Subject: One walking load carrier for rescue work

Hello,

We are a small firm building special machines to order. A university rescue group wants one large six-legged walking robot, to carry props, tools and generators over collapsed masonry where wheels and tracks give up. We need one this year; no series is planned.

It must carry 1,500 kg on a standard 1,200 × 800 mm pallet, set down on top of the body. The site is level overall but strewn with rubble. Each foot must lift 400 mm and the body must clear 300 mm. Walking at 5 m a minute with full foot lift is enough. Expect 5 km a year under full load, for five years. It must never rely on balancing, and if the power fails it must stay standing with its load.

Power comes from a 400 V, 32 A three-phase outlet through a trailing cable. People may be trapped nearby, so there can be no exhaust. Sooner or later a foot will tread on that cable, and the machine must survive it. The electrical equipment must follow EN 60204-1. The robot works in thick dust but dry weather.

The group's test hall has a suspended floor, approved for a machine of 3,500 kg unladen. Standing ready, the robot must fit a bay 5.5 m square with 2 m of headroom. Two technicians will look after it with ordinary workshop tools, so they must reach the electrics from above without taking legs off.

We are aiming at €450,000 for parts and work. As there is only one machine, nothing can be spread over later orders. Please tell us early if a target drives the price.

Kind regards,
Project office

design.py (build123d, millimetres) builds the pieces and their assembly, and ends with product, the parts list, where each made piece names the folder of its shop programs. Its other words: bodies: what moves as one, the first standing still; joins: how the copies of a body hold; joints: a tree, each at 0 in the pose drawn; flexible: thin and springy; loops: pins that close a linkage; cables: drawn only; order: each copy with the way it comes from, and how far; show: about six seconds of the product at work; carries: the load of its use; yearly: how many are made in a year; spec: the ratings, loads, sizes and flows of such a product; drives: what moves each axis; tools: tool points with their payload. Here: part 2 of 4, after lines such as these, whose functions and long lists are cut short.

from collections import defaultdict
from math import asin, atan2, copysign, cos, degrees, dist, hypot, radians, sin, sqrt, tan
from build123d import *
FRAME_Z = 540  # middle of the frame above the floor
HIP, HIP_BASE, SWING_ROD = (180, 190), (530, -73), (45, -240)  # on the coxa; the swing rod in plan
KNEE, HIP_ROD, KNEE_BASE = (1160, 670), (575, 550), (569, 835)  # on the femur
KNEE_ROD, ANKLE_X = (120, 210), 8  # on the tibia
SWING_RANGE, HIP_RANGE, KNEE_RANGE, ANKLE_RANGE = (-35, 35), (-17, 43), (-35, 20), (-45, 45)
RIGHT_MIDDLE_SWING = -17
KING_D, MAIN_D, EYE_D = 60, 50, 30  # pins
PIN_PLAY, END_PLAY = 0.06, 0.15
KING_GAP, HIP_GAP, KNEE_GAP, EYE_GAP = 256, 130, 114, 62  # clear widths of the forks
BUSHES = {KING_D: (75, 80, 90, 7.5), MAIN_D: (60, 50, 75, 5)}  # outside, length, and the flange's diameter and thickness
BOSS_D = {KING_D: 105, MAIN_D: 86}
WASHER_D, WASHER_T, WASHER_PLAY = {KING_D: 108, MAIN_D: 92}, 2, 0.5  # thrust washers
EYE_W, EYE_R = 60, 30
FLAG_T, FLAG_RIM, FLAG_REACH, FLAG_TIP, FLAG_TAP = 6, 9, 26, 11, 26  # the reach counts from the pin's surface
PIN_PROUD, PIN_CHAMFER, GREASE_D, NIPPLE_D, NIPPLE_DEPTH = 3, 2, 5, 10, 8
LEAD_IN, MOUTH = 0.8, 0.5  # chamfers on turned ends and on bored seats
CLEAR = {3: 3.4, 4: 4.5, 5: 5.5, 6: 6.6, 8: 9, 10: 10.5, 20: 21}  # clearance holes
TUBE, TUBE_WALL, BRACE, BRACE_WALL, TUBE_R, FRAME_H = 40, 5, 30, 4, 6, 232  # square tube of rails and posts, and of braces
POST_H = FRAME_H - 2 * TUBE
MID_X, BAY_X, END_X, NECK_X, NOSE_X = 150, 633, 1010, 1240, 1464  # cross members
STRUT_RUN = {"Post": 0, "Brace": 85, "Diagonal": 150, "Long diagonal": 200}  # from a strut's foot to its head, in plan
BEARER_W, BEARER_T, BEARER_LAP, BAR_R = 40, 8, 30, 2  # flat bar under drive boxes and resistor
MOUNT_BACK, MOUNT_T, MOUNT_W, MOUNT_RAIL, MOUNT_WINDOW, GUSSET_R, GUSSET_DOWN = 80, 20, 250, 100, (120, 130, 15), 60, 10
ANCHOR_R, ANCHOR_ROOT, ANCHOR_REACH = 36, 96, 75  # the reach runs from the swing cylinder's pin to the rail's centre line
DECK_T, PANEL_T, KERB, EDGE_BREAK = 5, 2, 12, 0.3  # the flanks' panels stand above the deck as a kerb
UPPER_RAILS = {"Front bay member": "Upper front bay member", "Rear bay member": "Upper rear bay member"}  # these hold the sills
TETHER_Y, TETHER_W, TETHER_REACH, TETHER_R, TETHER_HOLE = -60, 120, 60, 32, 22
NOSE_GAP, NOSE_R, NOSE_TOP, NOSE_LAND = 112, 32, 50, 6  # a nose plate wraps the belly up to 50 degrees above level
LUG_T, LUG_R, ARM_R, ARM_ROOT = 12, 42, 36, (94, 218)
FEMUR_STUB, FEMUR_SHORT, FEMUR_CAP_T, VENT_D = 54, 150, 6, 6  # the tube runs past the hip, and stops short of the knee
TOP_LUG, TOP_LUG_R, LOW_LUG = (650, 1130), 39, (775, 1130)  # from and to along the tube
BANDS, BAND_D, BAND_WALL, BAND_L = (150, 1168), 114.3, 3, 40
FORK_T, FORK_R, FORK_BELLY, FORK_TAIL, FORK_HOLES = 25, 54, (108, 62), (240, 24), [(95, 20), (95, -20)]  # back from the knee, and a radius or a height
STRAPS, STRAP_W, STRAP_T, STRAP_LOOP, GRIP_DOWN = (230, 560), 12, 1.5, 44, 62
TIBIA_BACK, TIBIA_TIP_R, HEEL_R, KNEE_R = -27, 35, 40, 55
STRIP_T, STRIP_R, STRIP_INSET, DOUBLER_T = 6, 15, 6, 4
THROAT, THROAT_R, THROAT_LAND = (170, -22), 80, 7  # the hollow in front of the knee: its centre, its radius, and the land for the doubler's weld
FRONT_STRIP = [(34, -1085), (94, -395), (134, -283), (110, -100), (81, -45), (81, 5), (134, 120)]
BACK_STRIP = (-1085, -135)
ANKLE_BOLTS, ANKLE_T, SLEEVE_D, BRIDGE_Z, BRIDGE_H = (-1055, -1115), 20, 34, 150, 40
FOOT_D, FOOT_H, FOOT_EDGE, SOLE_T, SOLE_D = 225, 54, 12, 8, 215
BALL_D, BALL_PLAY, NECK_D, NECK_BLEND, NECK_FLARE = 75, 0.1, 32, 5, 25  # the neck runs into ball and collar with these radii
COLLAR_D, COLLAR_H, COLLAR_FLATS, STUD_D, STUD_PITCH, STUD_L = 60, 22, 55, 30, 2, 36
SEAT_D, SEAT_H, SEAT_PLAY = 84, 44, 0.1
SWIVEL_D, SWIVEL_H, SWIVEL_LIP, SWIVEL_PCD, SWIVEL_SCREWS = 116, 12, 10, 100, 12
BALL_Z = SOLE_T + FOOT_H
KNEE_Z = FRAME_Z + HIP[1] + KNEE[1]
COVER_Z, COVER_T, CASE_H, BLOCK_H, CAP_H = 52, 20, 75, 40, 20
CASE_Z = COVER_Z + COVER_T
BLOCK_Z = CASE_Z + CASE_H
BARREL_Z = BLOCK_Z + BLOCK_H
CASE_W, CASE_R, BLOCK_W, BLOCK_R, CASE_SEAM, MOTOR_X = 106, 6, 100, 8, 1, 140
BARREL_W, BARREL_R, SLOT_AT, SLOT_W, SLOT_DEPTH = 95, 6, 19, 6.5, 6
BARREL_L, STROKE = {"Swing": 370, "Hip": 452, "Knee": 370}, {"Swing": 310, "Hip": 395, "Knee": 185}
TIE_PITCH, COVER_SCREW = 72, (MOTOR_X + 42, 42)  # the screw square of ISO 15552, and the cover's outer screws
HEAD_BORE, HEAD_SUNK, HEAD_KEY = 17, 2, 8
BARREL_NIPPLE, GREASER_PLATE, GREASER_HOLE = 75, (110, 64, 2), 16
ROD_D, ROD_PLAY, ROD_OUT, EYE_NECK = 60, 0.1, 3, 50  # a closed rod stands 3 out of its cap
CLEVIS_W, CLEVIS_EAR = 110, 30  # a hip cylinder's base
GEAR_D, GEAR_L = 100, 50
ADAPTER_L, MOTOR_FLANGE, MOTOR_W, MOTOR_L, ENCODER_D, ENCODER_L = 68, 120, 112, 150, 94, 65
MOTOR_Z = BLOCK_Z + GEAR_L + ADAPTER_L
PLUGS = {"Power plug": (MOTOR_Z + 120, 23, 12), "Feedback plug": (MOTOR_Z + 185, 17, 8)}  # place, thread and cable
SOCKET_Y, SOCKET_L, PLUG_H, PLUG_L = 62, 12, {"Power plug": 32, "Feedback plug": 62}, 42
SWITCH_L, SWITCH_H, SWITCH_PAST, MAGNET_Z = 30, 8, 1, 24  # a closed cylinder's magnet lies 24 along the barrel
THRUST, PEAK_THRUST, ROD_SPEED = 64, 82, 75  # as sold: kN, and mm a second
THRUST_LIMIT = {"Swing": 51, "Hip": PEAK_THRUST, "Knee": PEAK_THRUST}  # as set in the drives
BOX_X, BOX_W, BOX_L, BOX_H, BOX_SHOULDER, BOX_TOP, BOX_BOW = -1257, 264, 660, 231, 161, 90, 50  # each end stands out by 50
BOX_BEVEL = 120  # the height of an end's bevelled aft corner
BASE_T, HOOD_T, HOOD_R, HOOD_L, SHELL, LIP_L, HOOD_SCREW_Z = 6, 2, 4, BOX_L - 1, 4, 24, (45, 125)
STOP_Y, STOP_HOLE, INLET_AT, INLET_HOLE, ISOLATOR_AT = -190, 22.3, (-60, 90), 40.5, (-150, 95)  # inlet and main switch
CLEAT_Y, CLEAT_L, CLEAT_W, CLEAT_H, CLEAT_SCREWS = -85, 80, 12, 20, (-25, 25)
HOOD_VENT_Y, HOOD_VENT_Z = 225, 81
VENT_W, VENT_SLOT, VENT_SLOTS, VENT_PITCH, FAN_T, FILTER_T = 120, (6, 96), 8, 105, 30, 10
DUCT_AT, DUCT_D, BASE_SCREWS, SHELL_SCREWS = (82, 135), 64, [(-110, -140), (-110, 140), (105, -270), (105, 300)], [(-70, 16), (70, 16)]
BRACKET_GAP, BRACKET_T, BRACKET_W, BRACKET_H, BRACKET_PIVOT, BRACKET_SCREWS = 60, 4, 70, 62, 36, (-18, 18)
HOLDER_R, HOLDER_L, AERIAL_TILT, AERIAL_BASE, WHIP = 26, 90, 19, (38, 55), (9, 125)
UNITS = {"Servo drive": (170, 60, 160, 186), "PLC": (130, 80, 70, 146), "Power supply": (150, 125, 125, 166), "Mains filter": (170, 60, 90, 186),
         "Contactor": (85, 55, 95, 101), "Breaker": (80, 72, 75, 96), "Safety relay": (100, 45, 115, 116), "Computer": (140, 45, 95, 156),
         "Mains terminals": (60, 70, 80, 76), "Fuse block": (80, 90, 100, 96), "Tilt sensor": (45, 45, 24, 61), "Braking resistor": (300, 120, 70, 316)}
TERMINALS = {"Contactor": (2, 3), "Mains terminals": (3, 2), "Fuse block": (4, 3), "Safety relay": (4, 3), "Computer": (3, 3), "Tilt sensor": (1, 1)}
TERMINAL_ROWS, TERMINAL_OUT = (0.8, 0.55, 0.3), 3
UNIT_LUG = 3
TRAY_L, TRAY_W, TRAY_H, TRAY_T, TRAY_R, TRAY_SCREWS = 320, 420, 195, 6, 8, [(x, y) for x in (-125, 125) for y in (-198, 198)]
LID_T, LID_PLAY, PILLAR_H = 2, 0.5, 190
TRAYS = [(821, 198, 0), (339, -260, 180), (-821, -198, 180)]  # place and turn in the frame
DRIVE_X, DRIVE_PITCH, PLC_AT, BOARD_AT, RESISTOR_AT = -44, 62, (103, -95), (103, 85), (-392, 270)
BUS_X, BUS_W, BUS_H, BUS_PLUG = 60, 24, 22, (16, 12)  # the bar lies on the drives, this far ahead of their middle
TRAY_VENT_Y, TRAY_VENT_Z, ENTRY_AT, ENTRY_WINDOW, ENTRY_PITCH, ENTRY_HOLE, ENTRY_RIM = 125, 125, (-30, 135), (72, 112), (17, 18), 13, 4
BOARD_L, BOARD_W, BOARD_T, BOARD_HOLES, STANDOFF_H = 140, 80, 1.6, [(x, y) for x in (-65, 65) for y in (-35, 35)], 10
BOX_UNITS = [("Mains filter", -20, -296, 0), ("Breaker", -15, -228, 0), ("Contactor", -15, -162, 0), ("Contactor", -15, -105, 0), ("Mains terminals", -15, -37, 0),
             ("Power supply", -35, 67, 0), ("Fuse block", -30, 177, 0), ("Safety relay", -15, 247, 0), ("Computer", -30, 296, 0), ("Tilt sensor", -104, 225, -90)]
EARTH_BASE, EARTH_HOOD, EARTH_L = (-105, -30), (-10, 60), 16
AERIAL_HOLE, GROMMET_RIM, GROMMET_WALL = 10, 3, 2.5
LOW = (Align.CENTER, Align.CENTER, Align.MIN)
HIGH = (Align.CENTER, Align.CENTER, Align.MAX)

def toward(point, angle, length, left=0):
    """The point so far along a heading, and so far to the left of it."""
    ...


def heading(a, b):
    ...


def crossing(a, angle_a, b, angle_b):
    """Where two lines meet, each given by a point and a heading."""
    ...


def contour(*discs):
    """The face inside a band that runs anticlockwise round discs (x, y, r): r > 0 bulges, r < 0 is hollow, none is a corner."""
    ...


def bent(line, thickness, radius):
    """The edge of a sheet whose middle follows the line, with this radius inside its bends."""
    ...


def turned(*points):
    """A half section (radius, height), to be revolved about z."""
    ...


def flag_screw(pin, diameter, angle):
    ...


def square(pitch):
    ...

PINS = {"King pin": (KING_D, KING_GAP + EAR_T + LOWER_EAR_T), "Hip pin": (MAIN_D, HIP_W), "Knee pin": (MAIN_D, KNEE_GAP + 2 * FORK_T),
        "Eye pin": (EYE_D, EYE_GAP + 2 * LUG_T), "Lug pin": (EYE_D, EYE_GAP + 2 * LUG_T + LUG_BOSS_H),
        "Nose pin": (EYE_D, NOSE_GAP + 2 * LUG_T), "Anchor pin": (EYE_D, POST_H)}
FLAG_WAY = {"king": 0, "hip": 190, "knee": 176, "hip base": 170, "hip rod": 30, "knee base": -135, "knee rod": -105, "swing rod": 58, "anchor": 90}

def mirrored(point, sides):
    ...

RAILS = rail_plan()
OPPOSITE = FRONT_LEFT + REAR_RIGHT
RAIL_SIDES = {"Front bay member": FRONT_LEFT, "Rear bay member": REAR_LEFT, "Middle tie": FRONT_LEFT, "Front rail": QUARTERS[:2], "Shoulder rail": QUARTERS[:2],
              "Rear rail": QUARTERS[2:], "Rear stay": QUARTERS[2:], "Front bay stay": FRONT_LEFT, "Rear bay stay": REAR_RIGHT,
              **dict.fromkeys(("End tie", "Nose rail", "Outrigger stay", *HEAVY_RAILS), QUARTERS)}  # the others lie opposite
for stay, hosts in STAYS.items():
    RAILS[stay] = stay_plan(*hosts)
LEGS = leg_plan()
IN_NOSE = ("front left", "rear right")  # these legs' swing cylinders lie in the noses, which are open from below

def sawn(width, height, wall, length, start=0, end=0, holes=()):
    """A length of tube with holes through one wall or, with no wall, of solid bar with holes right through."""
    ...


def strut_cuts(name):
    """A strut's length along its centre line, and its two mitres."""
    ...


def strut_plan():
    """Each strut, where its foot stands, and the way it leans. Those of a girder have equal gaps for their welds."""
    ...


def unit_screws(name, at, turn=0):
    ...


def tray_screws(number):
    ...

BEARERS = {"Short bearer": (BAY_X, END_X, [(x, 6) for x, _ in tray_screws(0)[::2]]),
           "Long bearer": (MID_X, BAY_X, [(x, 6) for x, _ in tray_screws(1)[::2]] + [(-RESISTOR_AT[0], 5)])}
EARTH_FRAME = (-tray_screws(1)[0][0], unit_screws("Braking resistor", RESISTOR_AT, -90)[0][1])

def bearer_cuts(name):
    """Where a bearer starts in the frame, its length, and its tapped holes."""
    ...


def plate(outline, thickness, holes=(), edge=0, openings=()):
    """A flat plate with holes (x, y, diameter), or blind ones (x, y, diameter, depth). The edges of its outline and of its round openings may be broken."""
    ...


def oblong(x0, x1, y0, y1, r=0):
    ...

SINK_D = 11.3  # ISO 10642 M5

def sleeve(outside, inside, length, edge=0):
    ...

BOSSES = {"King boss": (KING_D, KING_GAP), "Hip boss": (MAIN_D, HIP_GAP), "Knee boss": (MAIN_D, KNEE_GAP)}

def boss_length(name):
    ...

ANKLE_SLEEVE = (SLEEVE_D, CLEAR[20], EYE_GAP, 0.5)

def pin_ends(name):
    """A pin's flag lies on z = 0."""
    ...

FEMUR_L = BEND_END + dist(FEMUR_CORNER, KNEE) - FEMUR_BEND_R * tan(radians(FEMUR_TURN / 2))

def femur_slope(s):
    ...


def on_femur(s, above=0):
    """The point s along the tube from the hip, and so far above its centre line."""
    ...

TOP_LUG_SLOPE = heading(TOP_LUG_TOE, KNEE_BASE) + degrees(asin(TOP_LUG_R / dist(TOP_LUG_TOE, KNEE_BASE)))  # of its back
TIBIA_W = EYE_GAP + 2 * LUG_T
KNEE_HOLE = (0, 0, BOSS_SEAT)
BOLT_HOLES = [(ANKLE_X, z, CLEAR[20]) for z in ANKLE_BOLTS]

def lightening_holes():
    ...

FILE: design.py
def make_tibia_doubler():
    outline = contour((0, 0, KNEE_R - 4), (TIBIA_BACK - 120, -110, -126), (-1, -245, 20), (100, -245, 20), (88, -108, 24), (*THROAT, -THROAT_R - THROAT_LAND), (80, 39, 12))
    return plate(outline, DOUBLER_T, [KNEE_HOLE], EDGE_BREAK, lightening_holes()[:2])


def make_front_strip():
    return plate(bent(FRONT_STRIP, STRIP_T, STRIP_R), EYE_GAP)


def make_back_strip():
    return plate(oblong(*BACK_STRIP, -EYE_GAP / 2, EYE_GAP / 2), STRIP_T)


def make_ankle_sleeve():  # keeps the bolts from crushing the tibia
    return sleeve(*ANKLE_SLEEVE)


def make_ankle_plate():
    low = BRIDGE_Z - KNEE_Z
    return plate(contour((ANKLE_X, ANKLE_BOLTS[0], TIBIA_TIP_R), (ANKLE_X - 15, low + 12, 20), (ANKLE_X + 15, low + 12, 20)), ANKLE_T, BOLT_HOLES, EDGE_BREAK)


BRIDGE_W = COLLAR_D


def make_ankle_bridge():
    half = TIBIA_W / 2
    return plate(oblong(-BRIDGE_W / 2, BRIDGE_W / 2, -half, half), BRIDGE_H, [(0, 0, STUD_D)], EDGE_BREAK)


STUD_TOP = BRIDGE_Z - BALL_Z
STUD_RELIEF = (27, 4)
BALL_FLAT = 1 - BALL_D / 2  # a flat that holds grease
BALL_FLAT_R = sqrt((BALL_D / 2) ** 2 - BALL_FLAT ** 2)
BLEND_Z = sqrt((BALL_D / 2 + NECK_BLEND) ** 2 - (NECK_D / 2 + NECK_BLEND) ** 2)  # where the neck's straight part begins and ends
FLARE_Z = STUD_TOP - COLLAR_H - sqrt(NECK_FLARE ** 2 - (NECK_FLARE - (COLLAR_D - NECK_D) / 2) ** 2)


def make_ball_stud():
    """A tibia that leans 38 degrees under 22 kN, with 9.2 kN across the foot, puts 270 MPa of bending into the neck's radii; the steel endures 400.
    The collar is tightened by its flats to 900 N m, and then stays shut on the bridge."""
    (groove, width), neck, collar = STUD_RELIEF, NECK_D / 2, COLLAR_D / 2
    with BuildPart() as stud:
        with BuildSketch(Plane.XZ):
            with BuildLine():
                blend = toward((0, 0), heading((0, 0), (neck + NECK_BLEND, BLEND_Z)), BALL_D / 2)
                ThreePointArc((BALL_FLAT_R, BALL_FLAT), (BALL_D / 2, 0), blend)
                RadiusArc(blend, (neck, BLEND_Z), NECK_BLEND)
                Line((neck, BLEND_Z), (neck, FLARE_Z))
                RadiusArc((neck, FLARE_Z), (collar, STUD_TOP - COLLAR_H), NECK_FLARE)
                Polyline((collar, STUD_TOP - COLLAR_H), (collar, STUD_TOP), (groove / 2, STUD_TOP), (groove / 2, STUD_TOP + width), (STUD_D / 2, STUD_TOP + width),
                         (STUD_D / 2, STUD_TOP + STUD_L - 2), (STUD_D / 2 - 2, STUD_TOP + STUD_L), (0, STUD_TOP + STUD_L), (0, BALL_FLAT), (BALL_FLAT_R, BALL_FLAT))
            make_face()
        revolve(axis=Axis.Z)
        with Locations(*[(0, side * (COLLAR_FLATS + COLLAR_D) / 2, STUD_TOP) for side in (1, -1)]):
            Box(COLLAR_D, COLLAR_D, COLLAR_H + 4, align=HIGH, mode=Mode.SUBTRACT)
    return stud.part


SWIVEL_HOLES = [toward((0, 0), 360 * k / SWIVEL_SCREWS, SWIVEL_PCD / 2) for k in range(SWIVEL_SCREWS)]
SWIVEL_TAP = 15


def make_foot():
    with BuildPart() as foot:
        Cylinder(FOOT_D / 2, FOOT_H, align=HIGH)
        fillet(foot.edges().sort_by(Axis.Z)[-1], FOOT_EDGE)
        chamfer(foot.edges().sort_by(Axis.Z)[0], (FOOT_D - SOLE_D) / 2)
        CounterSinkHole(SEAT_D / 2, SEAT_D / 2 + MOUTH, SEAT_H, 90)
        with Locations(*SWIVEL_HOLES):
            Hole(3, SWIVEL_TAP)
    return foot.part


def make_sole():
    with BuildPart() as sole:
        Cylinder(SOLE_D / 2, SOLE_T, align=LOW)
    return sole.part


SEAT_DRAIN = 20


def make_ball_seat():
    with BuildPart() as seat:
        Cylinder((SEAT_D - SEAT_PLAY) / 2, SEAT_H, align=HIGH)
        chamfer(seat.edges().sort_by(Axis.Z)[0], 1.5)
        Sphere((BALL_D + BALL_PLAY) / 2, mode=Mode.SUBTRACT)
        Hole(SEAT_DRAIN / 2)
    return seat.part


SOCKET_R = BALL_D / 2 + 2 * BALL_PLAY
LIP_R = sqrt(SOCKET_R ** 2 - SWIVEL_LIP ** 2)


def make_swivel_cap():
    """Its mouth lets the stud lean 47 degrees. On level ground a tibia that carries the body leans from 38 degrees in to 30 out."""
    with BuildPart() as cap:
        Cylinder(SWIVEL_D / 2, SWIVEL_H, align=LOW)
        chamfer(cap.edges().sort_by(Axis.Z)[-1], 2)
        Sphere(SOCKET_R, mode=Mode.SUBTRACT)
        with Locations((0, 0, SWIVEL_LIP)):
            Cone(LIP_R, LIP_R + SWIVEL_H - SWIVEL_LIP, SWIVEL_H - SWIVEL_LIP, align=LOW, mode=Mode.SUBTRACT)
        with Locations(*SWIVEL_HOLES):
            Hole(CLEAR[6] / 2)
    return cap.part


# ---- Servo cylinder. It is bought complete with its motor; its gears, roller screw, bearings, bumpers and bushes stay undrawn
def block_outline():
    return oblong(-BLOCK_W / 2, BLOCK_W / 2, -BLOCK_W / 2, BLOCK_W / 2, BLOCK_R)


def sunk_head():
    """The hollow that a sunk cap screw leaves under z = 0."""
    with BuildPart() as hollow:
        Cylinder(HEAD_BORE / 2, HEAD_SUNK, align=HIGH)
        with BuildSketch():
            RegularPolygon(HEAD_KEY / 2, 6, major_radius=False)
        extrude(amount=-HEAD_KEY)
    return hollow.part


def make_cylinder_case(kind):
    """Gear case and bearing block, on a bushed eye; a hip's stands on a clevis."""
    eye, head = Plane.XZ * contour((0, 0, EYE_R), (EYE_R - 6, COVER_Z), (6 - EYE_R, COVER_Z)), sunk_head()
    with BuildPart() as case:
        for z, height, half in ((COVER_Z, COVER_T - CASE_SEAM, CASE_W / 2), (COVER_Z, COVER_T, CASE_W / 2 - CASE_SEAM), (CASE_Z, CASE_H, CASE_W / 2)):
            extrude(Pos(0, 0, z) * oblong(-half, MOTOR_X + half, -half, half, CASE_R), amount=height)
        extrude(Pos(0, 0, BLOCK_Z) * block_outline(), amount=BLOCK_H)
        extrude(eye, amount=(CLEVIS_W if kind == "Hip" else EYE_W) / 2, both=True)
        if kind == "Hip":
            extrude(eye, amount=CLEVIS_W / 2 - CLEVIS_EAR, both=True, mode=Mode.SUBTRACT)
        Cylinder(EYE_D / 2, CLEVIS_W, rotation=(90, 0, 0), mode=Mode.SUBTRACT)
        with Locations(*[Pos(x, y, COVER_Z) * Rot(180, 0, 0) for x, y in (*square(TIE_PITCH), COVER_SCREW, mirrored(COVER_SCREW, (1, -1)))]):
            add(head, mode=Mode.SUBTRACT)
    return case.part


def make_cylinder_barrel(kind):
    """The slotted profile with its front cap."""
    length, head = BARREL_L[kind], sunk_head()
    with BuildPart() as barrel:
        with BuildSketch():
            RectangleRounded(BARREL_W, BARREL_W, BARREL_R)
            with PolarLocations(BARREL_W / 2, 4):
                with Locations((0, SLOT_AT), (0, -SLOT_AT)):
                    Rectangle(2 * SLOT_DEPTH, SLOT_W, mode=Mode.SUBTRACT)
        extrude(amount=length)
        extrude(Pos(0, 0, length) * block_outline(), amount=CAP_H)
        Hole(ROD_D / 2)
        with Locations(*[(x, y, length + CAP_H) for x, y in square(TIE_PITCH)]):
            add(head, mode=Mode.SUBTRACT)
        with Locations(Plane((0, -BARREL_W / 2, BARREL_NIPPLE), z_dir=(0, -1, 0))):  # the screw's nut is greased when it stands under this port
            Hole(NIPPLE_D / 2, BARREL_W / 2)
    return barrel.part


def rod_length(kind):
    return BARREL_L[kind] + CAP_H + ROD_OUT


def make_cylinder_rod(kind):
    with BuildPart() as rod:
        Cylinder((ROD_D - ROD_PLAY) / 2, rod_length(kind), align=HIGH)
    return rod.part


def make_rod_eye():
    """Drawn about its pin."""
    with BuildPart() as eye:
        extrude(Plane.XZ * contour((0, 0, EYE_R), (-EYE_R, -EYE_NECK), (EYE_R, -EYE_NECK)), amount=EYE_W / 2, both=True)
        Cylinder(EYE_D / 2, EYE_W, rotation=(90, 0, 0), mode=Mode.SUBTRACT)
    return eye.part


def make_gearhead():
    with BuildPart() as gearhead:
        Cylinder(GEAR_D / 2, GEAR_L, align=LOW)
        chamfer(gearhead.edges().sort_by(Axis.Z)[0], 1.5)
    return gearhead.part


def make_greaser_plate():
    length, width, thickness = GREASER_PLATE
    return plate(oblong(-width / 2, width / 2, -length / 2, length / 2, 3), thickness, [(0, 0, GREASER_HOLE)])


def octagon(width, cut):
    a, b = width / 2, width / 2 - cut
    return contour((a, -b), (a, b), (b, a), (-b, a), (-a, b), (-a, -b), (-b, -a), (b, -a))


def make_servo_motor():
    """With its adapter, brake and encoder. The sockets point to -y."""
    start, end = BLOCK_Z + GEAR_L, MOTOR_Z + MOTOR_L
    with BuildPart() as motor:
        revolve(turned((0, start), (GEAR_D / 2 + 1, start), (GEAR_D / 2 + 1, start + 12), (MOTOR_FLANGE / 2 - 1, start + 32), (MOTOR_FLANGE / 2 - 1, MOTOR_Z), (0, MOTOR_Z)))
        extrude(Pos(0, 0, MOTOR_Z) * octagon(MOTOR_FLANGE, 10), amount=14, both=True)
        extrude(Pos(0, 0, MOTOR_Z) * octagon(MOTOR_W, 20), amount=MOTOR_L)
        with Locations((0, 0, MOTOR_Z + 24)):  # cooling grooves
            with PolarLocations(MOTOR_W / 2, 3, start_angle=0, angular_range=270):
                with GridLocations(0, 22, 1, 3):
                    Box(4, 7, MOTOR_L - 40, align=LOW, mode=Mode.SUBTRACT)
        with Locations(*[(x, y, MOTOR_Z + 14) for x, y in square(MOTOR_FLANGE - 22)]):  # heads of the flange screws
            Cylinder(5.5, 8, align=LOW)
        revolve(turned((0, end), (ENCODER_D / 2, end), (ENCODER_D / 2, end + ENCODER_L - 8), (ENCODER_D / 2 - 8, end + ENCODER_L), (0, end + ENCODER_L)))
        for z, thread, _ in PLUGS.values():
            with Locations(Pos(0, -SOCKET_Y, z) * Rot(90, 0, 0)):
                Box(thread + 9, thread + 9, 22, align=HIGH)
                Cylinder(thread / 2, SOCKET_L, align=LOW)
    return motor.part


def make_plug(name):
    """A keyed right-angle plug; the cable leaves toward -y."""
    thread, high = PLUGS[name][1], PLUG_H[name]
    with BuildPart() as plug:
        Cylinder(thread / 2 + 3, SOCKET_L + 6, align=LOW)
        Cylinder(thread / 2, high + thread / 2, align=LOW)
        with Locations(Pos(0, 0, high) * Rot(90, 0, 0)):
            Cylinder(thread / 2 - 1, PLUG_L, align=LOW)
        Cylinder(thread / 2, SOCKET_L + 0.5, align=LOW, mode=Mode.SUBTRACT)
    return plug.part


def make_limit_switch():
    with BuildPart() as switch:
        Box(SWITCH_L, SLOT_W, SWITCH_H, align=LOW)
        chamfer(switch.edges().filter_by(Axis.X), 0.9)
    return switch.part


# ---- End box and aerial
def hood_line():
    """The middle of the hood's sheet, across the box."""
    x, top, z = (BOX_W - HOOD_T) / 2, BOX_TOP / 2, BOX_H - HOOD_T / 2
    return [(x, 0), (x, BOX_SHOULDER), (top, z), (-top, z), (-x, BOX_SHOULDER), (-x, 0)]


def vent(flat, along, y):
    """The slots and screw holes in front of a fan or a filter."""
    return ([(flat, along + 2 * VENT_SLOT[0] * (k - (VENT_SLOTS - 1) / 2), y, *VENT_SLOT) for k in range(VENT_SLOTS)]
            + [(flat, along + u, y + v, CLEAR[5]) for u, v in square(VENT_PITCH)])


def hood_holes():
    """Each hole: the flat of the hood that it lies in, how far along that, where along the box, and its diameter or its two sides."""
    y = (BOX_L - LIP_L) / 2
    walls = [(flat, z if flat == 0 else BOX_SHOULDER - z, side * y, CLEAR[5]) for flat in (0, 4) for z in HOOD_SCREW_Z for side in (1, -1)]
    top = [(2, BOX_TOP / 2 + x, 0, CLEAR[5]) for x in BRACKET_SCREWS] + [(2, BOX_TOP / 2, STOP_Y, STOP_HOLE), (2, BOX_TOP / 2, BRACKET_GAP, AERIAL_HOLE)]
    rear = [(4, BOX_SHOULDER - z, y, diameter) for (y, z), diameter in ((INLET_AT, INLET_HOLE), (ISOLATOR_AT, STOP_HOLE))]
    rear += [(4, BOX_SHOULDER - CLEAT_H / 2, CLEAT_Y + y, CLEAR[5]) for y in CLEAT_SCREWS]
    return walls + top + rear + vent(0, HOOD_VENT_Z, HOOD_VENT_Y) + vent(0, HOOD_VENT_Z, -HOOD_VENT_Y)


WINDOW_R = 2


def bent_sheet(line, thickness, radius, width, holes, edge=0):
    """A sheet bent along a line in XZ and centred on y = 0, with holes (flat, along, y, diameter) and windows (flat, along, y, length, width)."""
    with BuildPart() as sheet:
        extrude(Plane.XZ * bent(line, thickness, radius), amount=width / 2, both=True)
        if edge:
            chamfer(sheet.faces().filter_by(Axis.Y).edges().filter_by(lambda rim: rim.length > thickness + 0.1), edge)
        with BuildPart(mode=Mode.SUBTRACT):
            for flat, along, y, *size in holes:
                way = heading(line[flat], line[flat + 1])
                (x, z), (ax, az) = toward(line[flat], way, along), toward((0, 0), way, 1)
                with BuildSketch(Plane((x, y, z), x_dir=(ax, 0, az), z_dir=(-az, 0, ax))):
                    if len(size) == 1:
                        Circle(size[0] / 2)
                    else:
                        RectangleRounded(*size, WINDOW_R)
            extrude(amount=thickness / 2 + 1, both=True)
    return sheet.part


def make_hood():
    with BuildPart() as hood:
        add(bent_sheet(hood_line(), HOOD_T, HOOD_R, HOOD_L, hood_holes(), EDGE_BREAK))
        slots = [rim for rim in hood.faces().sort_by(Axis.X)[-1].inner_wires() if len(rim.edges()) > 1]
        chamfer([edge for rim in slots for edge in rim.edges()], EDGE_BREAK)
    return hood.part


def shell_section(inset):
    """Half of the box's cross section, so far inside its skin."""
    slope = heading(*hood_line()[1:3])
    roof = toward(hood_line()[1], slope, 0, inset - HOOD_T / 2)
    return [(BOX_W / 2 - inset, 0), crossing(roof, slope, (BOX_W / 2 - inset, 0), 90), crossing(roof, slope, (0, BOX_H - inset), 0)]


LIP_T, INSERT_D, INSERT_L = 10, 6, 7
BOW_R = ((BOX_W / 2) ** 2 + BOX_BOW ** 2) / (2 * BOX_BOW)


def box_plan(inset=0):
    """The box from above, with its two ends set in so far."""
    with BuildSketch(mode=Mode.PRIVATE) as plan:
        SlotCenterToCenter(BOX_L + 2 * (BOX_BOW - BOW_R), 2 * (BOW_R - inset), rotation=90)
        Rectangle(BOW_R, BOX_L + 2 * (BOX_BOW - inset), align=(Align.MAX, Align.CENTER))
        Rectangle(BOX_W, 2 * BOX_L, mode=Mode.INTERSECT)
    return plan.sketch


def make_box_end():
    """The hood's top and shoulders run on to the left, to an upright wall that sweeps back to the front; the aft corner is bevelled. The hood is screwed to its lip."""
    def whole(inset):
        half = shell_section(inset)
        return Plane.XZ * contour(*half, *[(-x, z) for x, z in half[::-1]])
    ridge, eave, corner = Vector(-BOX_TOP / 2, BOX_BOW - SHELL, BOX_H), Vector(-BOX_W / 2, SHELL, BOX_SHOULDER), Vector(-BOX_W / 2, BOX_BOW, BOX_BEVEL)
    bevel = Plane(ridge, z_dir=(corner - ridge).cross(eave - ridge))
    with BuildPart() as end:
        for rim, wall, mode in ((0, 0, Mode.ADD), (LIP_T + HOOD_T, SHELL, Mode.SUBTRACT)):
            plan = Pos(0, -BOX_L / 2, wall) * box_plan(wall)
            with BuildPart(mode=mode):
                extrude(whole(rim), amount=2 * BOX_BOW, dir=(0, 1, 0))
                extrude(plan, amount=BOX_H, mode=Mode.INTERSECT)
                split(bisect_by=bevel.offset(-wall), keep=Keep.BOTTOM)
        for inset, mode in ((HOOD_T + 0.6, Mode.ADD), (LIP_T + HOOD_T, Mode.SUBTRACT)):
            extrude(whole(inset), amount=LIP_L, dir=(0, -1, 0), mode=mode)
        with Locations(*[Plane((side * (BOX_W / 2 - HOOD_T), -LIP_L / 2, z), z_dir=(side, 0, 0)) for side in (1, -1) for z in HOOD_SCREW_Z]):
            Cylinder(8, 4, align=HIGH)
            Hole(INSERT_D / 2, LIP_T + 1)
        with Locations(*SHELL_SCREWS):
            Cylinder(8, LIP_T + 2, align=LOW)
            Cylinder(INSERT_D / 2, LIP_T, align=LOW, mode=Mode.SUBTRACT)
    return end.part


def make_right_box_end():
    return mirror(make_box_end(), about=Plane.XZ)


BASE_TAPS = [(*at, 5) for name, x, y, turn in BOX_UNITS for at in unit_screws(name, (x, y), turn)] + [(*EARTH_BASE, 6)]
BASE_SINKS = [(x, side * (BOX_L / 2 + y)) for x, y in SHELL_SCREWS for side in (1, -1)]


def make_box_base():
    outline = box_plan()
    with BuildPart() as base:
        add(plate(outline, BASE_T, [(*DUCT_AT, DUCT_D), *[(*at, CLEAR[6]) for at in BASE_SCREWS], *BASE_TAPS], EDGE_BREAK))
        with Locations(*[Pos(*at) * Rot(180, 0, 0) for at in BASE_SINKS]):
            CounterSinkHole(CLEAR[5] / 2, SINK_D / 2, counter_sink_angle=90)
    return base.part


CLEAT_HOLES = [((CLEAT_L / 2 + x, CLEAT_W / 2, 0), (0, -1, 0), 5) for x in CLEAT_SCREWS]


def make_hood_cleat():
    """Under the inlet and the main switch, it ties the hood's wall to the steel base."""
    return sawn(CLEAT_W, CLEAT_H, 0, CLEAT_L, holes=CLEAT_HOLES)


def bracket_line():
    x, z = (BRACKET_GAP + BRACKET_T) / 2, BRACKET_T / 2
    return [(-x, BRACKET_H), (-x, z), (x, z), (x, BRACKET_H)]


BRACKET_HOLES = [(0, BRACKET_H - BRACKET_PIVOT, 0, CLEAR[8]), (2, BRACKET_PIVOT - BRACKET_T / 2, 0, CLEAR[8]), *[(1, (BRACKET_GAP + BRACKET_T) / 2, y, CLEAR[5]) for y in BRACKET_SCREWS]]


def make_aerial_bracket():
    return bent_sheet(bracket_line(), BRACKET_T, BRACKET_T, BRACKET_W, BRACKET_HOLES)


AERIAL_THREAD = (12, 24)


def make_aerial_holder():
    with BuildPart() as holder:
        Cylinder(HOLDER_R, BRACKET_GAP, rotation=(90, 0, 0))
        Cone(HOLDER_R - 2, AERIAL_BASE[0] / 2 + 1, HOLDER_L, align=LOW)
        Cylinder(CLEAR[8] / 2, BRACKET_GAP, rotation=(90, 0, 0), mode=Mode.SUBTRACT)
        with Locations((0, 0, HOLDER_L)):
            Hole(0.85 * AERIAL_THREAD[0] / 2, AERIAL_THREAD[1] + 2)
    return holder.part


def make_aerial_base():
    diameter, length = AERIAL_BASE
    with BuildPart() as base:
        revolve(turned((0, -AERIAL_THREAD[1]), (AERIAL_THREAD[0] / 2, -AERIAL_THREAD[1]), (AERIAL_THREAD[0] / 2, 0), (diameter / 2, 0), (diameter / 2, length / 2), (WHIP[0], length), (0, length)))
    return base.part


def make_aerial_whip():
    with BuildPart() as whip:
        Cone(WHIP[0] / 2 + 1, WHIP[0] / 2 - 1, WHIP[1], align=LOW)
    return whip.part


def make_stop_body():
    with BuildPart() as body:
        Cylinder(14.75, 11, align=LOW)
        Cylinder(11, 13, align=HIGH)
        with Locations((0, 0, -13)):  # two contact blocks
            Box(14, 15, 34, align=HIGH)
    return body.part


def make_stop_head():
    with BuildPart() as head:
        with Locations((0, 0, 16)):
            Cylinder(20, 14, align=LOW)
        fillet(head.edges().sort_by(Axis.Z)[-1], 8)
        with Locations((0, 0, 11)):
            Cylinder(9, 5, align=LOW)
    return head.part


ISOLATOR_W, ISOLATOR_L, ISOLATOR_NECK, ISOLATOR_SHAFT, KNOB_PRESS = 48, 58, 10, 6, 0.04


def make_main_switch():
    """Its terminals are on top."""
    with BuildPart() as switch:
        Box(ISOLATOR_W, ISOLATOR_W, ISOLATOR_L, align=HIGH)
        Cylinder(11, ISOLATOR_NECK, align=LOW)
        Cylinder(ISOLATOR_SHAFT / 2, 2 * ISOLATOR_NECK, align=LOW)
    return switch.part


def make_switch_knob():
    with BuildPart() as knob:
        Cylinder(24, 8, align=LOW)
        Box(48, 12, 26, align=LOW)
        Cylinder((ISOLATOR_SHAFT - KNOB_PRESS) / 2, ISOLATOR_NECK - 1, align=LOW, mode=Mode.SUBTRACT)
    return knob.part


def make_panel_nut(thread):
    with BuildPart() as nut:
        with BuildSketch():
            RegularPolygon(thread / 2 + 3.5, 6, major_radius=False)
            Circle(thread / 2, mode=Mode.SUBTRACT)
        extrude(amount=6)
    return nut.part


def make_inlet():
    with BuildPart() as inlet:
        revolve(turned((0, -24), (20, -24), (20, 0), (27, 0), (27, 4), (21, 4), (21, 28), (17, 28), (17, 8), (0, 8)))
        with Locations((0, 0, 8)):
            with PolarLocations(10, 5):
                Cylinder(2, 16, align=LOW)
    return inlet.part


# ---- Electrics
def terminal_at(name, column, row):
    """The root of a unit's terminal plug; columns count toward +y, and rows from the top."""
    (length, width, height, _), columns = UNITS[name], TERMINALS.get(name, (2, 2))[0]
    return length / 2, width * ((column + 0.5) / columns - 0.5), height * TERMINAL_ROWS[row]


def make_unit(name):
    """A housed unit on two fixing lugs, with its terminal plugs on the +x face."""
    (length, width, height, pitch), (columns, rows) = UNITS[name], TERMINALS.get(name, (2, 2))
    with BuildPart() as unit:
        Box(length, width, height, align=LOW)
        chamfer(unit.edges().group_by(Axis.Z)[-1], 2)
        Box(pitch + 12, 20, UNIT_LUG, align=LOW)
        with Locations(*[(x, y, UNIT_LUG) for x, y in unit_screws(name, (0, 0))]):
            Hole(CLEAR[5] / 2)
        with Locations(*[terminal_at(name, column, row) for column in range(columns) for row in range(rows)]):
            Box(2 * TERMINAL_OUT, width / columns - 4, min(height / 5, 24))
        if name == "Servo drive":  # socket for the bus bar
            with Locations((BUS_X, 0, height)):
                CounterSinkHole(BUS_PLUG[0] / 2, BUS_PLUG[0] / 2 + MOUTH, BUS_PLUG[1] + 1, 90)
        if name in ("Servo drive", "Power supply", "Braking resistor"):  # cooling slots
            with Locations((-length / 8, 0, height)):
                with GridLocations(0, 9, 1, width // 10):
                    Box(length * 0.6, 4, height / 3, mode=Mode.SUBTRACT)
    return unit.part


DRIVES_AT = [(DRIVE_X, (k - 2.5) * DRIVE_PITCH) for k in range(6)]
TRAY_TAPS = ([(*at, 5) for spot in DRIVES_AT for at in unit_screws("Servo drive", spot)] + [(*at, 5) for at in unit_screws("PLC", PLC_AT, 90)]
             + [(*toward(BOARD_AT, 90, *at), 3) for at in BOARD_HOLES])
TRAY_X, LID_Y, LID_Z = (TRAY_L - TRAY_T) / 2, TRAY_W / 2 + LID_PLAY + LID_T / 2, TRAY_T + PILLAR_H + LID_T / 2  # the middles of their sheets
TRAY_LINE = [(-TRAY_X, TRAY_H), (-TRAY_X, TRAY_T / 2), (TRAY_X, TRAY_T / 2), (TRAY_X, TRAY_H)]
TRAY_HOLES = [*[(1, TRAY_X + x, y, CLEAR[6]) for x, y in TRAY_SCREWS], *vent(0, TRAY_H - TRAY_VENT_Z, -TRAY_VENT_Y), *vent(2, TRAY_VENT_Z - TRAY_T / 2, TRAY_VENT_Y),
              (2, ENTRY_AT[1] - TRAY_T / 2, ENTRY_AT[0], *ENTRY_WINDOW)]
LID_LINE = [(LID_Y, LID_PLAY), (LID_Y, LID_Z), (-LID_Y, LID_Z), (-LID_Y, LID_PLAY)]
LID_HOLES = [(1, LID_Y + y, x, CLEAR[6]) for x, y in TRAY_SCREWS]
ENTRY_HOLES = [[((row - 1.5) * ENTRY_PITCH[0], (column - 2.5) * ENTRY_PITCH[1]) for row in range(4)] for column in range(6)]


def make_drive_tray():
    """Bottom, front and back of a drive box. Its fan blows filtered air in, which keeps dust out of the seams."""
    return bent_sheet(TRAY_LINE, TRAY_T, TRAY_R, TRAY_W, TRAY_HOLES + [(1, TRAY_X + x, y, thread) for x, y, thread in TRAY_TAPS], EDGE_BREAK)


def make_tray_lid():
    """The box's top and its two ends."""
    return bent_sheet(LID_LINE, LID_T, LID_T, TRAY_L, LID_HOLES)


def make_bus_bar():
    with BuildPart() as bar:
        Box(BUS_W, len(DRIVES_AT) * DRIVE_PITCH, BUS_H, align=LOW)
        chamfer(bar.edges().group_by(Axis.Z)[-1], 2)
        with Locations(*[(0, y) for _, y in DRIVES_AT]):
            Cylinder(BUS_PLUG[0] / 2, BUS_PLUG[1], align=HIGH)
    return bar.part


def make_cable_entry():
    """Its membranes close round thinner cables; they are drawn open"""
    with BuildPart() as entry:
        for grow, depth in ((2 * ENTRY_RIM, 3), (0, -TRAY_T - 2)):
            with BuildSketch():
                RectangleRounded(ENTRY_WINDOW[0] + grow, ENTRY_WINDOW[1] + grow, WINDOW_R)
            extrude(amount=depth)
        with Locations(*[at for column in ENTRY_HOLES for at in column]):
            Hole(ENTRY_HOLE / 2)
    return entry.part


def make_vent_unit(depth):
    """A filter fan or an outlet filter, without its mat and its blades"""
    with BuildPart() as unit:
        with BuildSketch():
            RectangleRounded(VENT_W, VENT_W, 6)
            Circle(VENT_W / 2 - 4, mode=Mode.SUBTRACT)
            with Locations(*square(VENT_PITCH)):
                Circle(5 / 2, mode=Mode.SUBTRACT)
        extrude(amount=-depth)
        with Locations((0, 0, -depth)):
            with PolarLocations(0, 2, angular_range=180):
                Box(VENT_W - 4, 5, 3, align=LOW)
            if depth == FAN_T:
                Cylinder(22, depth - FILTER_T, align=LOW)
    return unit.part


def make_brake_board():
    return plate(oblong(-BOARD_L / 2, BOARD_L / 2, -BOARD_W / 2, BOARD_W / 2), BOARD_T, [(*at, 3.2) for at in BOARD_HOLES])


STANDOFFS = {"Standoff": (3, 5.5, STANDOFF_H, 4, 7), "Pillar": (6, 10, PILLAR_H, 12, 14)}  # thread, across flats, height, stud, and depth of the hole


def make_standoff(name):
    thread, flats, height, stud, depth = STANDOFFS[name]
    with BuildPart() as standoff:
        with BuildSketch():
            RegularPolygon(flats / 2, 6, major_radius=False)
        extrude(amount=height)
        Cylinder(thread / 2, stud, align=HIGH)
        with Locations((0, 0, height)):
            Hole(thread / 2, depth)
    return standoff.part


def make_grommet(hole, length):
    r = hole / 2
    with BuildPart() as grommet:
        revolve(turned((r - GROMMET_WALL, -length), (r, -length), (r, 0), (r + GROMMET_RIM, 0), (r + GROMMET_RIM, 2), (r - GROMMET_WALL, 2)))
    return grommet.part


def make_earth_stud(screwed=False):
    """Welded on by its flange, or screwed in against its hexagon."""
    with BuildPart() as stud:
        Cylinder(3, EARTH_L, align=LOW)
        Cylinder(4, 1, align=LOW)
        with BuildSketch(*[Plane.XY.offset(z) for z in ((0, EARTH_L / 2) if screwed else (EARTH_L / 2,))]):
            RegularPolygon(5, 6, major_radius=False)
        extrude(amount=5)
        if screwed:
            Cylinder(3, BASE_T, align=HIGH)
    return stud.part


def make_insert():
    with BuildPart() as insert:
        Cylinder(INSERT_D / 2, INSERT_L, align=HIGH)
        Hole(5 / 2)
    return insert.part


# ---- Fasteners: the face that bears lies on z = 0, and the shank points to -z.
def make_screw(standard, d, length):
    key = {3: 2.5, 5: 4, 6: 5, 8: 6, 10: 8}.get(d)
    with BuildPart() as screw:
        Cylinder(d / 2, length, align=HIGH)
        if standard == "ISO4017":
            with BuildSketch():
                RegularPolygon({8: 13, 20: 30}[d] / 2, 6, major_radius=False)
            extrude(amount={8: 5.3, 20: 12.5}[d])
            return screw.part
        if standard == "ISO4762":
            top = d
            Cylinder({3: 5.5, 5: 8.5, 6: 10, 8: 13, 10: 16}[d] / 2, top, align=LOW)
        elif standard == "ISO7380":
            top, key = 0.55 * d, key - 1
            revolve(turned((0, 0), (d / 2 + 2.25, 0), (d / 2 + 2.25, 0.15 * d), (0.4 * d, top), (0, top)))
        elif standard == "ISO10642":
            top, key = 0, key - 1
            Cone(d / 2, 1.12 * d, 0.62 * d, align=HIGH)
        else:  # set screw
            top, key = 0, d / 2
        with BuildSketch(Plane.XY.offset(top)):
            RegularPolygon(key / 2, 6, major_radius=False)
        extrude(amount=-0.4 * d, mode=Mode.SUBTRACT)
    return screw.part


def make_nut(d):
    """ISO 7040, with a nylon insert."""
    flats, high = {5: (8, 4.7), 8: (13, 6.8), 20: (30, 18)}[d]
    with BuildPart() as nut:
        with BuildSketch():
            RegularPolygon(flats / 2, 6, major_radius=False)
        extrude(amount=high)
        Cylinder(0.47 * flats, high + 0.3 * d, align=LOW)
        Hole(d / 2)
    return nut.part

def make_grease_nipple():
    with BuildPart() as nipple:
        revolve(turned((0, -5.5), (NIPPLE_D / 2, -5.5), (NIPPLE_D / 2, 0), (2.4, 0), (2.4, 5.5), (3.25, 7), (3.25, 8.5), (2, 10.5), (0, 10.5)))
        with BuildSketch():
            RegularPolygon(5.5, 6, major_radius=False)
        extrude(amount=3)
    return nipple.part


# ---- Assembly: where each copy stands, what it moves with, what it is joined to, and how it gets there
PLACES, BODIES = defaultdict(list), defaultdict(list, frame=[])
JOINS, ORDER, JOINTS, LOOPS, DRIVES, CABLES = [], [], [], [], [], []
UP, DOWN, OUT, IN, LEFT, RIGHT = (0, 0, 1), (0, 0, -1), (1, 0, 0), (-1, 0, 0), (0, 1, 0), (0, -1, 0)
FLIP = Rot(180, 0, 0)


def spot(place, point=(0, 0, 0)):
    return [round(v, 4) for v in (place * Pos(*point)).position]


def aim(place, way):
    return [round(v, 6) for v in (place * Pos(*way)).position - place.position]


class Bench:
    """A sub-assembly that is built aside. Places and ways are in its own frame."""

    def __init__(self, name, place, body):
        self.name, self.place, self.body, self.steps = name, place, body, []

    def add(self, piece, at, body=None):
        PLACES[piece].append(self.place * at)
        copy = f"{piece}-{len(PLACES[piece])}"
        BODIES[body or self.body].append(copy)
        return copy

    def step(self, copies, way, travel):
        self.steps.append({"put": copies, "from": aim(self.place, way), "travel": travel} if self.steps else {"put": copies})

    def put(self, piece, at=Pos(), way=UP, travel=100, body=None, **joins):
        copy = self.add(piece, at, body)
        self.step([copy], way, travel)
        for how, others in joins.items():
            JOINS.extend([copy, other, how] for other in others)
        return copy

    def drive(self, piece, places, travel, body=None, **joins):
        """Pieces that go in side by side along their own axes."""
        copies = [self.add(piece, at, body) for at in places]
        self.step(copies, aim(places[0], UP), travel)
        for how, others in joins.items():
            JOINS.extend([copy, other, how] for copy in copies for other in others)
        return copies

    def reroute(self, *moves):
        """Gives the last step a way of several straight moves, in the robot's axes."""
        self.steps[-1] = {"put": self.steps[-1]["put"], "path": [[round(v, 4) for v in move] for move in moves]}

    def take(self, other, way=UP, travel=100):
        ORDER.append({"group": other.name, "steps": other.steps})
        self.step(["@" + other.name], way, travel)

    def bench(self, name, at=Pos(), body=None):
        return Bench(name, self.place * at, body or self.body)


def upright(y):
    """Stands a flat piece in the leg's plane, with its underside at y and its thickness toward -y."""
    return Pos(0, y, 0) * Rot(90, 0, 0)


def sideways(point, y, angle=0):
    """At a point of the leg's plane, with z to the left."""
    return Pos(point[0], y, point[1]) * Rot(-90, 0, 0) * Rot(0, 0, -angle)


def along(a, b, z=0):
    return Pos(*a, z) * Rot(0, 0, heading(a, b))


def fit_pin(bench, name, piece, at, body):
    """A pin with its welded flag, and the screw that locks it to the fork."""
    diameter, width = PINS[piece]
    pin = bench.bench(name + " pin", at, body)
    shank = pin.put(piece)
    pin.put({KING_D: "King flag", MAIN_D: "Main flag", EYE_D: "Eye flag"}[diameter], travel=20, weld=[shank])
    if diameter == MAIN_D:
        pin.put("Grease nipple", Pos(0, 0, pin_ends(piece)[1]), travel=10)
    bench.take(pin, aim(at, UP), width + 10)
    bench.drive("Flag bolt", [at * Pos(*flag_screw((0, 0), diameter, 0), FLAG_T)], 20, body)


def fit_bushes(bench, name, boss, at):
    """A bush and its dust seal in each end of the boss that is centred here."""
    pin, _ = BOSSES[name]
    size = "King" if pin == KING_D else "Main"
    for end in (at, at * FLIP):
        face = end * Pos(0, 0, boss_length(name) / 2)
        bush = bench.drive(size + " bush", [face], BUSHES[pin][1], press=[boss])
        bench.drive(size + " dust seal", [face * Pos(0, 0, (BUSHES[pin][3] + END_PLAY) / 2)], 15, press=bush)


def fit_washers(bench, boss, at, faces, way):
    """A thrust washer on each inner face of the fork that is centred here."""
    pin, gap = BOSSES[boss]
    for end, face in zip((at, at * FLIP), faces):
        bench.put(("King" if pin == KING_D else "Main") + " thrust washer", end * Pos(0, 0, gap / 2 - WASHER_T), way, 2 * WASHER_D[pin], glue=[face])


def spans(pivot, base, rod, limits):
    """A cylinder's length between its pins as drawn, then the shortest and the longest over its axis's range."""
    return dist(base, rod), *sorted(dist(base, toward(pivot, heading(pivot, rod) + angle, dist(pivot, rod))) for angle in limits)


def build_cylinder(leg, kind, place, lengths, parent, child, turn):
    """One servo cylinder with its greaser and limit switches. turn points the motor's sockets."""
    name, (length, shortest, longest) = f"{leg} {kind.lower()}", lengths
    unit, rod_body = Bench(name + " cylinder", place, name + " barrel"), name + " rod"
    closed, sockets = BARREL_Z + rod_length(kind) + EYE_NECK, Pos(MOTOR_X, 0, 0) * Rot(0, 0, turn)
    case, barrel = unit.add(kind + " cylinder case", Pos()), unit.add(kind + " cylinder barrel", Pos(0, 0, BARREL_Z))
    gearhead, servo = unit.add(kind + " gearhead", Pos(MOTOR_X, 0, BLOCK_Z)), unit.add(kind + " servo motor", sockets)
    rod, eye = unit.add(kind + " cylinder rod", Pos(0, 0, length - EYE_NECK), rod_body), unit.add(kind + " rod eye", Pos(0, 0, length), rod_body)
    unit.step([case, barrel, gearhead, servo, rod, eye], UP, 0)
    greaser = Pos(0, -BARREL_W / 2, BARREL_Z + BARREL_NIPPLE) * Rot(90, 0, 0)
    unit.drive("Grease nipple", [greaser], 15)
    if kind == "Knee":
        unit.drive("Greaser plate", [greaser], 15, glue=[barrel])
    ends = [BARREL_Z + MAGNET_Z + span - closed for span in (shortest - SWITCH_PAST, longest + SWITCH_PAST)]
    unit.drive("Limit switch", [Pos(SLOT_AT, BARREL_W / 2 - SLOT_DEPTH, z) * Rot(-90, 0, 90) for z in ends], 12, clamp=[barrel])

    pivot, stroke = aim(place, LEFT), [round(closed + out - length, 2) for out in (0, STROKE[kind])]
    JOINTS.extend([{"name": name + " tilt", "type": "hinge", "on": parent, "moves": unit.body, "at": spot(place), "axis": pivot},
                   {"name": name + " stroke", "type": "slide", "on": unit.body, "moves": rod_body, "at": spot(place, (0, 0, BARREL_Z + BARREL_L[kind])),
                    "axis": aim(place, UP), "range": stroke}])
    LOOPS.append({"between": [rod_body, child], "at": spot(place, (0, 0, length)), "axis": pivot})
    unit.motor, unit.limit, unit.sockets, unit.switches = [servo, rod], THRUST_LIMIT[kind], sockets, ends
    return unit


def levers(pivot, base, rod, limits):
    """A cylinder's lever on its axis, at each degree between these limits."""
    ends = [toward(pivot, heading(pivot, rod) + angle, dist(pivot, rod)) for angle in range(limits[0], limits[1] + 1)]
    return [abs(dist(base, pivot) * sin(radians(heading(base, pivot) - heading(base, end)))) for end in ends]


def add_axis(name, parent, child, at, axis, limits, cylinder, arms):
    """A driven hinge. Its torque is that of the shortest lever in its whole range, and its speed that of the longest."""
    JOINTS.append({"name": name, "type": "hinge", "on": parent, "moves": child, "at": at, "axis": axis, "range": list(limits)})
    rated, peak = (thrust * min(arms) // 100 * 100 for thrust in (min(THRUST, cylinder.limit), cylinder.limit))
    DRIVES.append({"joint": name, "by": cylinder.motor, "rated": rated, "peak": peak,
                   "speed": int(10 * degrees(ROD_SPEED / max(arms))) / 10, "brake": True})


def offset(a, b, sign=1):
    return (a[0] + sign * b[0], a[1] + sign * b[1])


def in_plane(base, rod):
    """A cylinder's place in the leg's plane."""
    (x, z), (ax, az) = toward((0, 0), heading(base, rod), 1), toward((0, 0), heading(base, rod), 0, 1)
    return Location(Plane((base[0], 0, base[1]), x_dir=(ax, 0, az), z_dir=(x, 0, z)))


GRIPS = {}
ROBOT = Bench("robot", Pos(0, 0, FRAME_Z), "frame")


def touches(point, a, b, reach=TUBE / 2 + 1):
    """Whether a point lies within reach of the line from a to b."""
    run = max(0, min(dist(a, b), dist(a, point) * cos(radians(heading(a, point) - heading(a, b)))))
    return dist(point, toward(a, heading(a, b), run)) < reach


def build_frame():
    """An open lattice of tube on two levels; decks and panels are not counted on. Its welds' life is finite, so they want inspecting."""
    frame, level = ROBOT.bench("frame weldment"), (FRAME_H - TUBE) / 2
    rails = {-level: [], level: []}

    def under(point, z):
        return [copy for copy, a, b in rails[z] if touches(point, a, b, TUBE / 3)]

    def lay(z, *uprights):
        for name, (a, b, _, _) in RAILS.items():
            for sides in RAIL_SIDES.get(name, OPPOSITE):
                p, q = mirrored(a, sides), mirrored(b, sides)
                met = {copy for copy, c, d in rails[z] if touches(p, c, d) or touches(q, c, d) or touches(c, p, q) or touches(d, p, q)}
                met |= {copy for copy, at, _ in uprights if touches(at, p, q, TUBE / 3)}
                rails[z].append((frame.put(UPPER_RAILS.get(name, name) if z > 0 else name, along(p, q, z) * (FLIP if sides[0] != sides[1] else Pos()), UP, 60, weld=sorted(met)), p, q))

    lay(-level)
    struts = []
    for piece, foot, way in strut_plan():
        length, lean, _ = strut_cuts(piece)
        at = Pos(*foot, -POST_H / 2) * Rot(0, 0, way) * Rot(0, lean - 90, 0)
        strut = frame.put(piece, at * Rot(-90, 0, 0), UP, 60, weld=under(foot, -level))
        struts.append((strut, toward(foot, way, STRUT_RUN[piece]), at * Pos(length - GRIP_DOWN, 0, 0)))
    lay(level, *struts)

    bosses = {}
    for leg, (king, turn, anchor, back) in LEGS.items():
        at = Pos(*king) * Rot(0, 0, turn)
        mount = frame.bench(leg + " mount", at)
        face = mount.put("Mount plate", Pos(-MOUNT_BACK, 0, 0) * Rot(90, 90, 0))
        gussets = [mount.put("Mount gusset", Pos(0, 0, z), OUT, 20, weld=[face]) for z in (GUSSET_DOWN - FRAME_H / 2, FRAME_H / 2 - GUSSET_DOWN - MOUNT_T)]
        bosses[leg] = mount.put("King boss", Pos(0, 0, -boss_length("King boss") / 2), UP, KING_GAP, weld=gussets)
        frame.take(mount, aim(at, OUT), 40)
        JOINS.extend([face, copy, "weld"] for z in rails for side in (1, -1) for copy in under(toward(king, turn, -MOUNT_BACK, side * MOUNT_RAIL), z))
        aside = toward((0, 0), back - 15, -170, 75) if leg in IN_NOSE else toward((0, 0), back, -100)  # into the open bay
        for rail_z, over in ((-level, Rot(0, 180, 0)), (level, Pos())):
            frame.put("Anchor lug", Pos(*anchor) * Rot(0, 0, back - 90) * over * Pos(0, 0, EYE_GAP / 2), weld=under(toward(anchor, back, ANCHOR_REACH), rail_z))
            frame.reroute([*aside, 0], [0, 0, FRAME_H])
    carried = [tray_screws(number)[:2] for number in range(len(TRAYS))] + [unit_screws("Braking resistor", RESISTOR_AT, 90)]
    for x, y in sum(carried, []):
        piece, end = "Short bearer" if abs(x) > BAY_X else "Long bearer", copysign(1, x)
        at = Pos(end * bearer_cuts(piece)[0], y, -(FRAME_H + BEARER_T) / 2) * Rot(0, 0, 0 if end > 0 else 180)
        frame.put(piece, at, DOWN, 30, weld=[copy for member in BEARERS[piece][:2] for copy in under((end * member, y), -level)])
    frame.put("Tether lug", Pos(-NOSE_X, TETHER_Y, -FRAME_H / 2 - LUG_T), DOWN, 30, weld=under((-NOSE_X, TETHER_Y), -level))
    frame.put("Earth post", Pos(*EARTH_FRAME, -FRAME_H / 2), UP, FRAME_H + 20)
    for leg, (king, turn, _, _) in LEGS.items():
        at = Pos(*king) * Rot(0, 0, turn)
        fit_bushes(frame, "King boss", bosses[leg], at)
        frame.drive("Grease nipple", [at * Pos(0, BOSS_D[KING_D] / 2, 0) * Rot(-90, 0, 0)], 15)
        strut, _, band = min(struts, key=lambda strut: dist(strut[1], toward(king, turn, -MOUNT_BACK, MOUNT_RAIL)))
        GRIPS[leg] = band * FLIP
        grip = frame.add("Cord grip", GRIPS[leg])
        frame.steps.append({"put": [grip], "in_place": "tied"})
        JOINS.append([grip, strut, "tie"])
    ROBOT.take(frame)


def build_coxa(coxa):
    bracket = coxa.put("Coxa bracket")
    for y in (NOSE_GAP / 2 + LUG_T, -NOSE_GAP / 2):
        coxa.put("Nose plate", upright(y), OUT, 140, weld=[bracket])
    for z in (EYE_GAP / 2, -EYE_GAP / 2 - LUG_T):
        coxa.put("Swing arm", Pos(0, 0, z), RIGHT, 20, weld=[bracket])
    fit_washers(coxa, "King boss", Pos(), (bracket, bracket), IN)
    fit_washers(coxa, "Hip boss", sideways(HIP, 0), (bracket, bracket), UP)


def build_femur(femur):
    def square_to(s):
        return in_plane(on_femur(s), toward(on_femur(s), femur_slope(s), 1))
    tube = femur.put("Femur tube", upright(0))
    for s, end, way in zip(BANDS, (-FEMUR_STUB, FEMUR_L - FEMUR_SHORT), (FLIP, Pos())):
        femur.drive("Femur band", [square_to(s) * way * Pos(0, 0, -BAND_L / 2)], abs(end - s) + BAND_L, weld=[tube])
    boss = femur.put("Hip boss", upright(boss_length("Hip boss") / 2), LEFT, HIP_GAP, weld=[tube])
    femur.drive("Femur cap", [square_to(-FEMUR_STUB) * FLIP], 20, weld=[tube])
    root = femur.put("Fork root", upright(KNEE_GAP / 2), OUT, 20, weld=[tube])
    sides = {}
    for piece, gap, thickness, to in (("Top lug", EYE_GAP, LUG_T, tube), ("Lower lug", EYE_GAP, LUG_T, tube), ("Fork plate", KNEE_GAP, FORK_T, root)):
        sides[piece] = [femur.put(piece, upright(y), way, 40, weld=[to]) for y, way in ((gap / 2 + thickness, LEFT), (-gap / 2, RIGHT))]
    back = Pos(KNEE_BASE[0], 0, KNEE_BASE[1]) * Rot(0, -TOP_LUG_SLOPE, 0)
    femur.drive("Lug cover", [back * Pos(0, 0, TOP_LUG_R - STRIP_T)], 20, weld=sides["Top lug"])
    femur.drive("Lug boss", [sideways(HIP_ROD, TIBIA_W / 2)], 20, weld=sides["Lower lug"][:1])
    fit_washers(femur, "Knee boss", sideways(KNEE, 0), sides["Fork plate"], OUT)
    fit_bushes(femur, "Hip boss", boss, upright(0))
    for s in STRAPS:
        strap = femur.add("Cable strap", square_to(s) * Rot(0, 0, 90))
        femur.steps.append({"put": [strap], "in_place": "tied"})
        JOINS.append([strap, tube, "tie"])


def build_tibia(tibia):
    half = EYE_GAP / 2
    right = tibia.put("Tibia side", upright(-half))
    tibia.drive("Ankle sleeve", [sideways((ANKLE_X, z), -half) for z in ANKLE_BOLTS], 20, weld=[right])
    strips = [tibia.put("Front strip", upright(half), LEFT, 20, weld=[right]),
              tibia.put("Back strip", Pos(TIBIA_BACK + STRIP_INSET + STRIP_T, 0, 0) * Rot(0, -90, 0), LEFT, 20, weld=[right])]
    left = tibia.put("Tibia side", upright(TIBIA_W / 2), LEFT, 20, weld=strips)
    boss = tibia.put("Knee boss", upright(boss_length("Knee boss") / 2), LEFT, KNEE_GAP, weld=[left, right])
    tibia.put("Tibia doubler", upright(TIBIA_W / 2 + DOUBLER_T), LEFT, 20, weld=[left])
    tibia.put("Tibia doubler", upright(-TIBIA_W / 2), RIGHT, 20, weld=[right])
    fit_bushes(tibia, "Knee boss", boss, upright(0))


def build_ankle(tibia, leg):
    """The plates are welded to the bridge while they are bolted to a gauge as wide as the tibia."""
    ankle = tibia.bench(leg + " ankle")
    bridge = ankle.put("Ankle bridge", Pos(ANKLE_X, 0, BRIDGE_Z - KNEE_Z))
    ankle.put("Ankle plate", upright(TIBIA_W / 2 + ANKLE_T), LEFT, 20, weld=[bridge])
    ankle.put("Ankle plate", upright(-TIBIA_W / 2), RIGHT, 20, weld=[bridge])
    foot = ankle.bench(leg + " foot", Pos(ANKLE_X, 0, BALL_Z - KNEE_Z), leg + " foot")
    disc = foot.put("Foot")
    foot.put("Sole", Pos(0, 0, -BALL_Z), DOWN, 10, glue=[disc])
    foot.put("Ball seat", Pos(), UP, 45)
    foot.put("Ball stud", Pos(), UP, 40, tibia.body)
    foot.put("Swivel cap", Pos(), UP, 140)
    foot.drive("Cap screw M6x25", [Pos(x, y, SWIVEL_H) for x, y in SWIVEL_HOLES], 30)
    ankle.take(foot, DOWN, 60)
    tibia.take(ankle, DOWN, 160)
    tibia.drive("Ankle bolt", [sideways((ANKLE_X, z), TIBIA_W / 2 + ANKLE_T) for z in ANKLE_BOLTS], 170)
    tibia.drive("Ankle nut", [sideways((ANKLE_X, z), -TIBIA_W / 2 - ANKLE_T) * FLIP for z in ANKLE_BOLTS], 45)
    JOINTS.append({"name": leg + " ankle", "type": "ball", "on": tibia.body, "moves": foot.body, "at": spot(foot.place), "axis": list(UP), "range": list(ANKLE_RANGE), "slack": True,
                   "after": {leg + " hip": 20}})


# How a swing cylinder comes out of the frame: the angle by which it is first turned about its base, then its moves in its own axes, aside to clear the posts and along itself
SWING_PATHS = [(0, [(-105, 0, 150), (0, 0, 700)]), (0, [(-136, 0, 0), (0, 0, 180), (13, 0, 50), (0, 0, 600)]), (-19, [(0, 0, 900)])]
SWINGERS, LINKS = {}, {}


def stance(leg):
    return RIGHT_MIDDLE_SWING if leg == "middle right" else 0


def fit_plugs(cylinder, in_nose=False, out=None):
    for plug, (z, _, _) in sorted(PLUGS.items(), key=lambda item: item[1], reverse=in_nose):
        at = cylinder.place * cylinder.sockets * Pos(0, -SOCKET_Y, z) * Rot(90, 0, 0)
        ROBOT.drive(plug, [ROBOT.place.inverse() * at], 16, cylinder.body)
        if in_nose:  # up between the neck's stays
            ROBOT.reroute(aim(at, (0, 0, 70)), aim(at, (0, MOTOR_Z + 100 - z, 0)), [0, 0, -FRAME_H])
        elif out and plug == "Feedback plug":  # in from the open side of the outrigger
            ROBOT.reroute(aim(at, (0, 0, 16)), [*out, 0])


def fit_swing_cylinder(leg, angle, path):
    king, turn, anchor, back = LEGS[leg]
    rod = toward(king, turn + stance(leg), *SWING_ROD)
    limits, in_nose = [limit - stance(leg) for limit in SWING_RANGE], leg in IN_NOSE
    SWINGERS[leg] = swinger = build_cylinder(leg, "Swing", ROBOT.place * along(anchor, rod) * Rot(90, 90, 0), spans(king, anchor, rod, limits), "frame", leg + " coxa", 90)
    ROBOT.take(swinger)
    ROBOT.reroute(*[aim(Rot(0, 0, angle) * swinger.place, move) for move in path])
    if angle:
        ROBOT.steps[-1]["turn"] = {"at": [*anchor, FRAME_Z], "axis": list(UP), "angle": angle}
    fit_pin(ROBOT, leg + " anchor", "Anchor pin", Pos(*anchor) * Rot(0, 0, back - 90 + FLAG_WAY["anchor"]) * FLIP * Pos(0, 0, POST_H / 2), "frame")
    fit_plugs(swinger, in_nose, toward((0, 0), turn + 70, 350) if angle else None)
    add_axis(leg + " swing", "frame", leg + " coxa", [*king, FRAME_Z], list(UP), limits, swinger, levers(king, anchor, rod, limits))
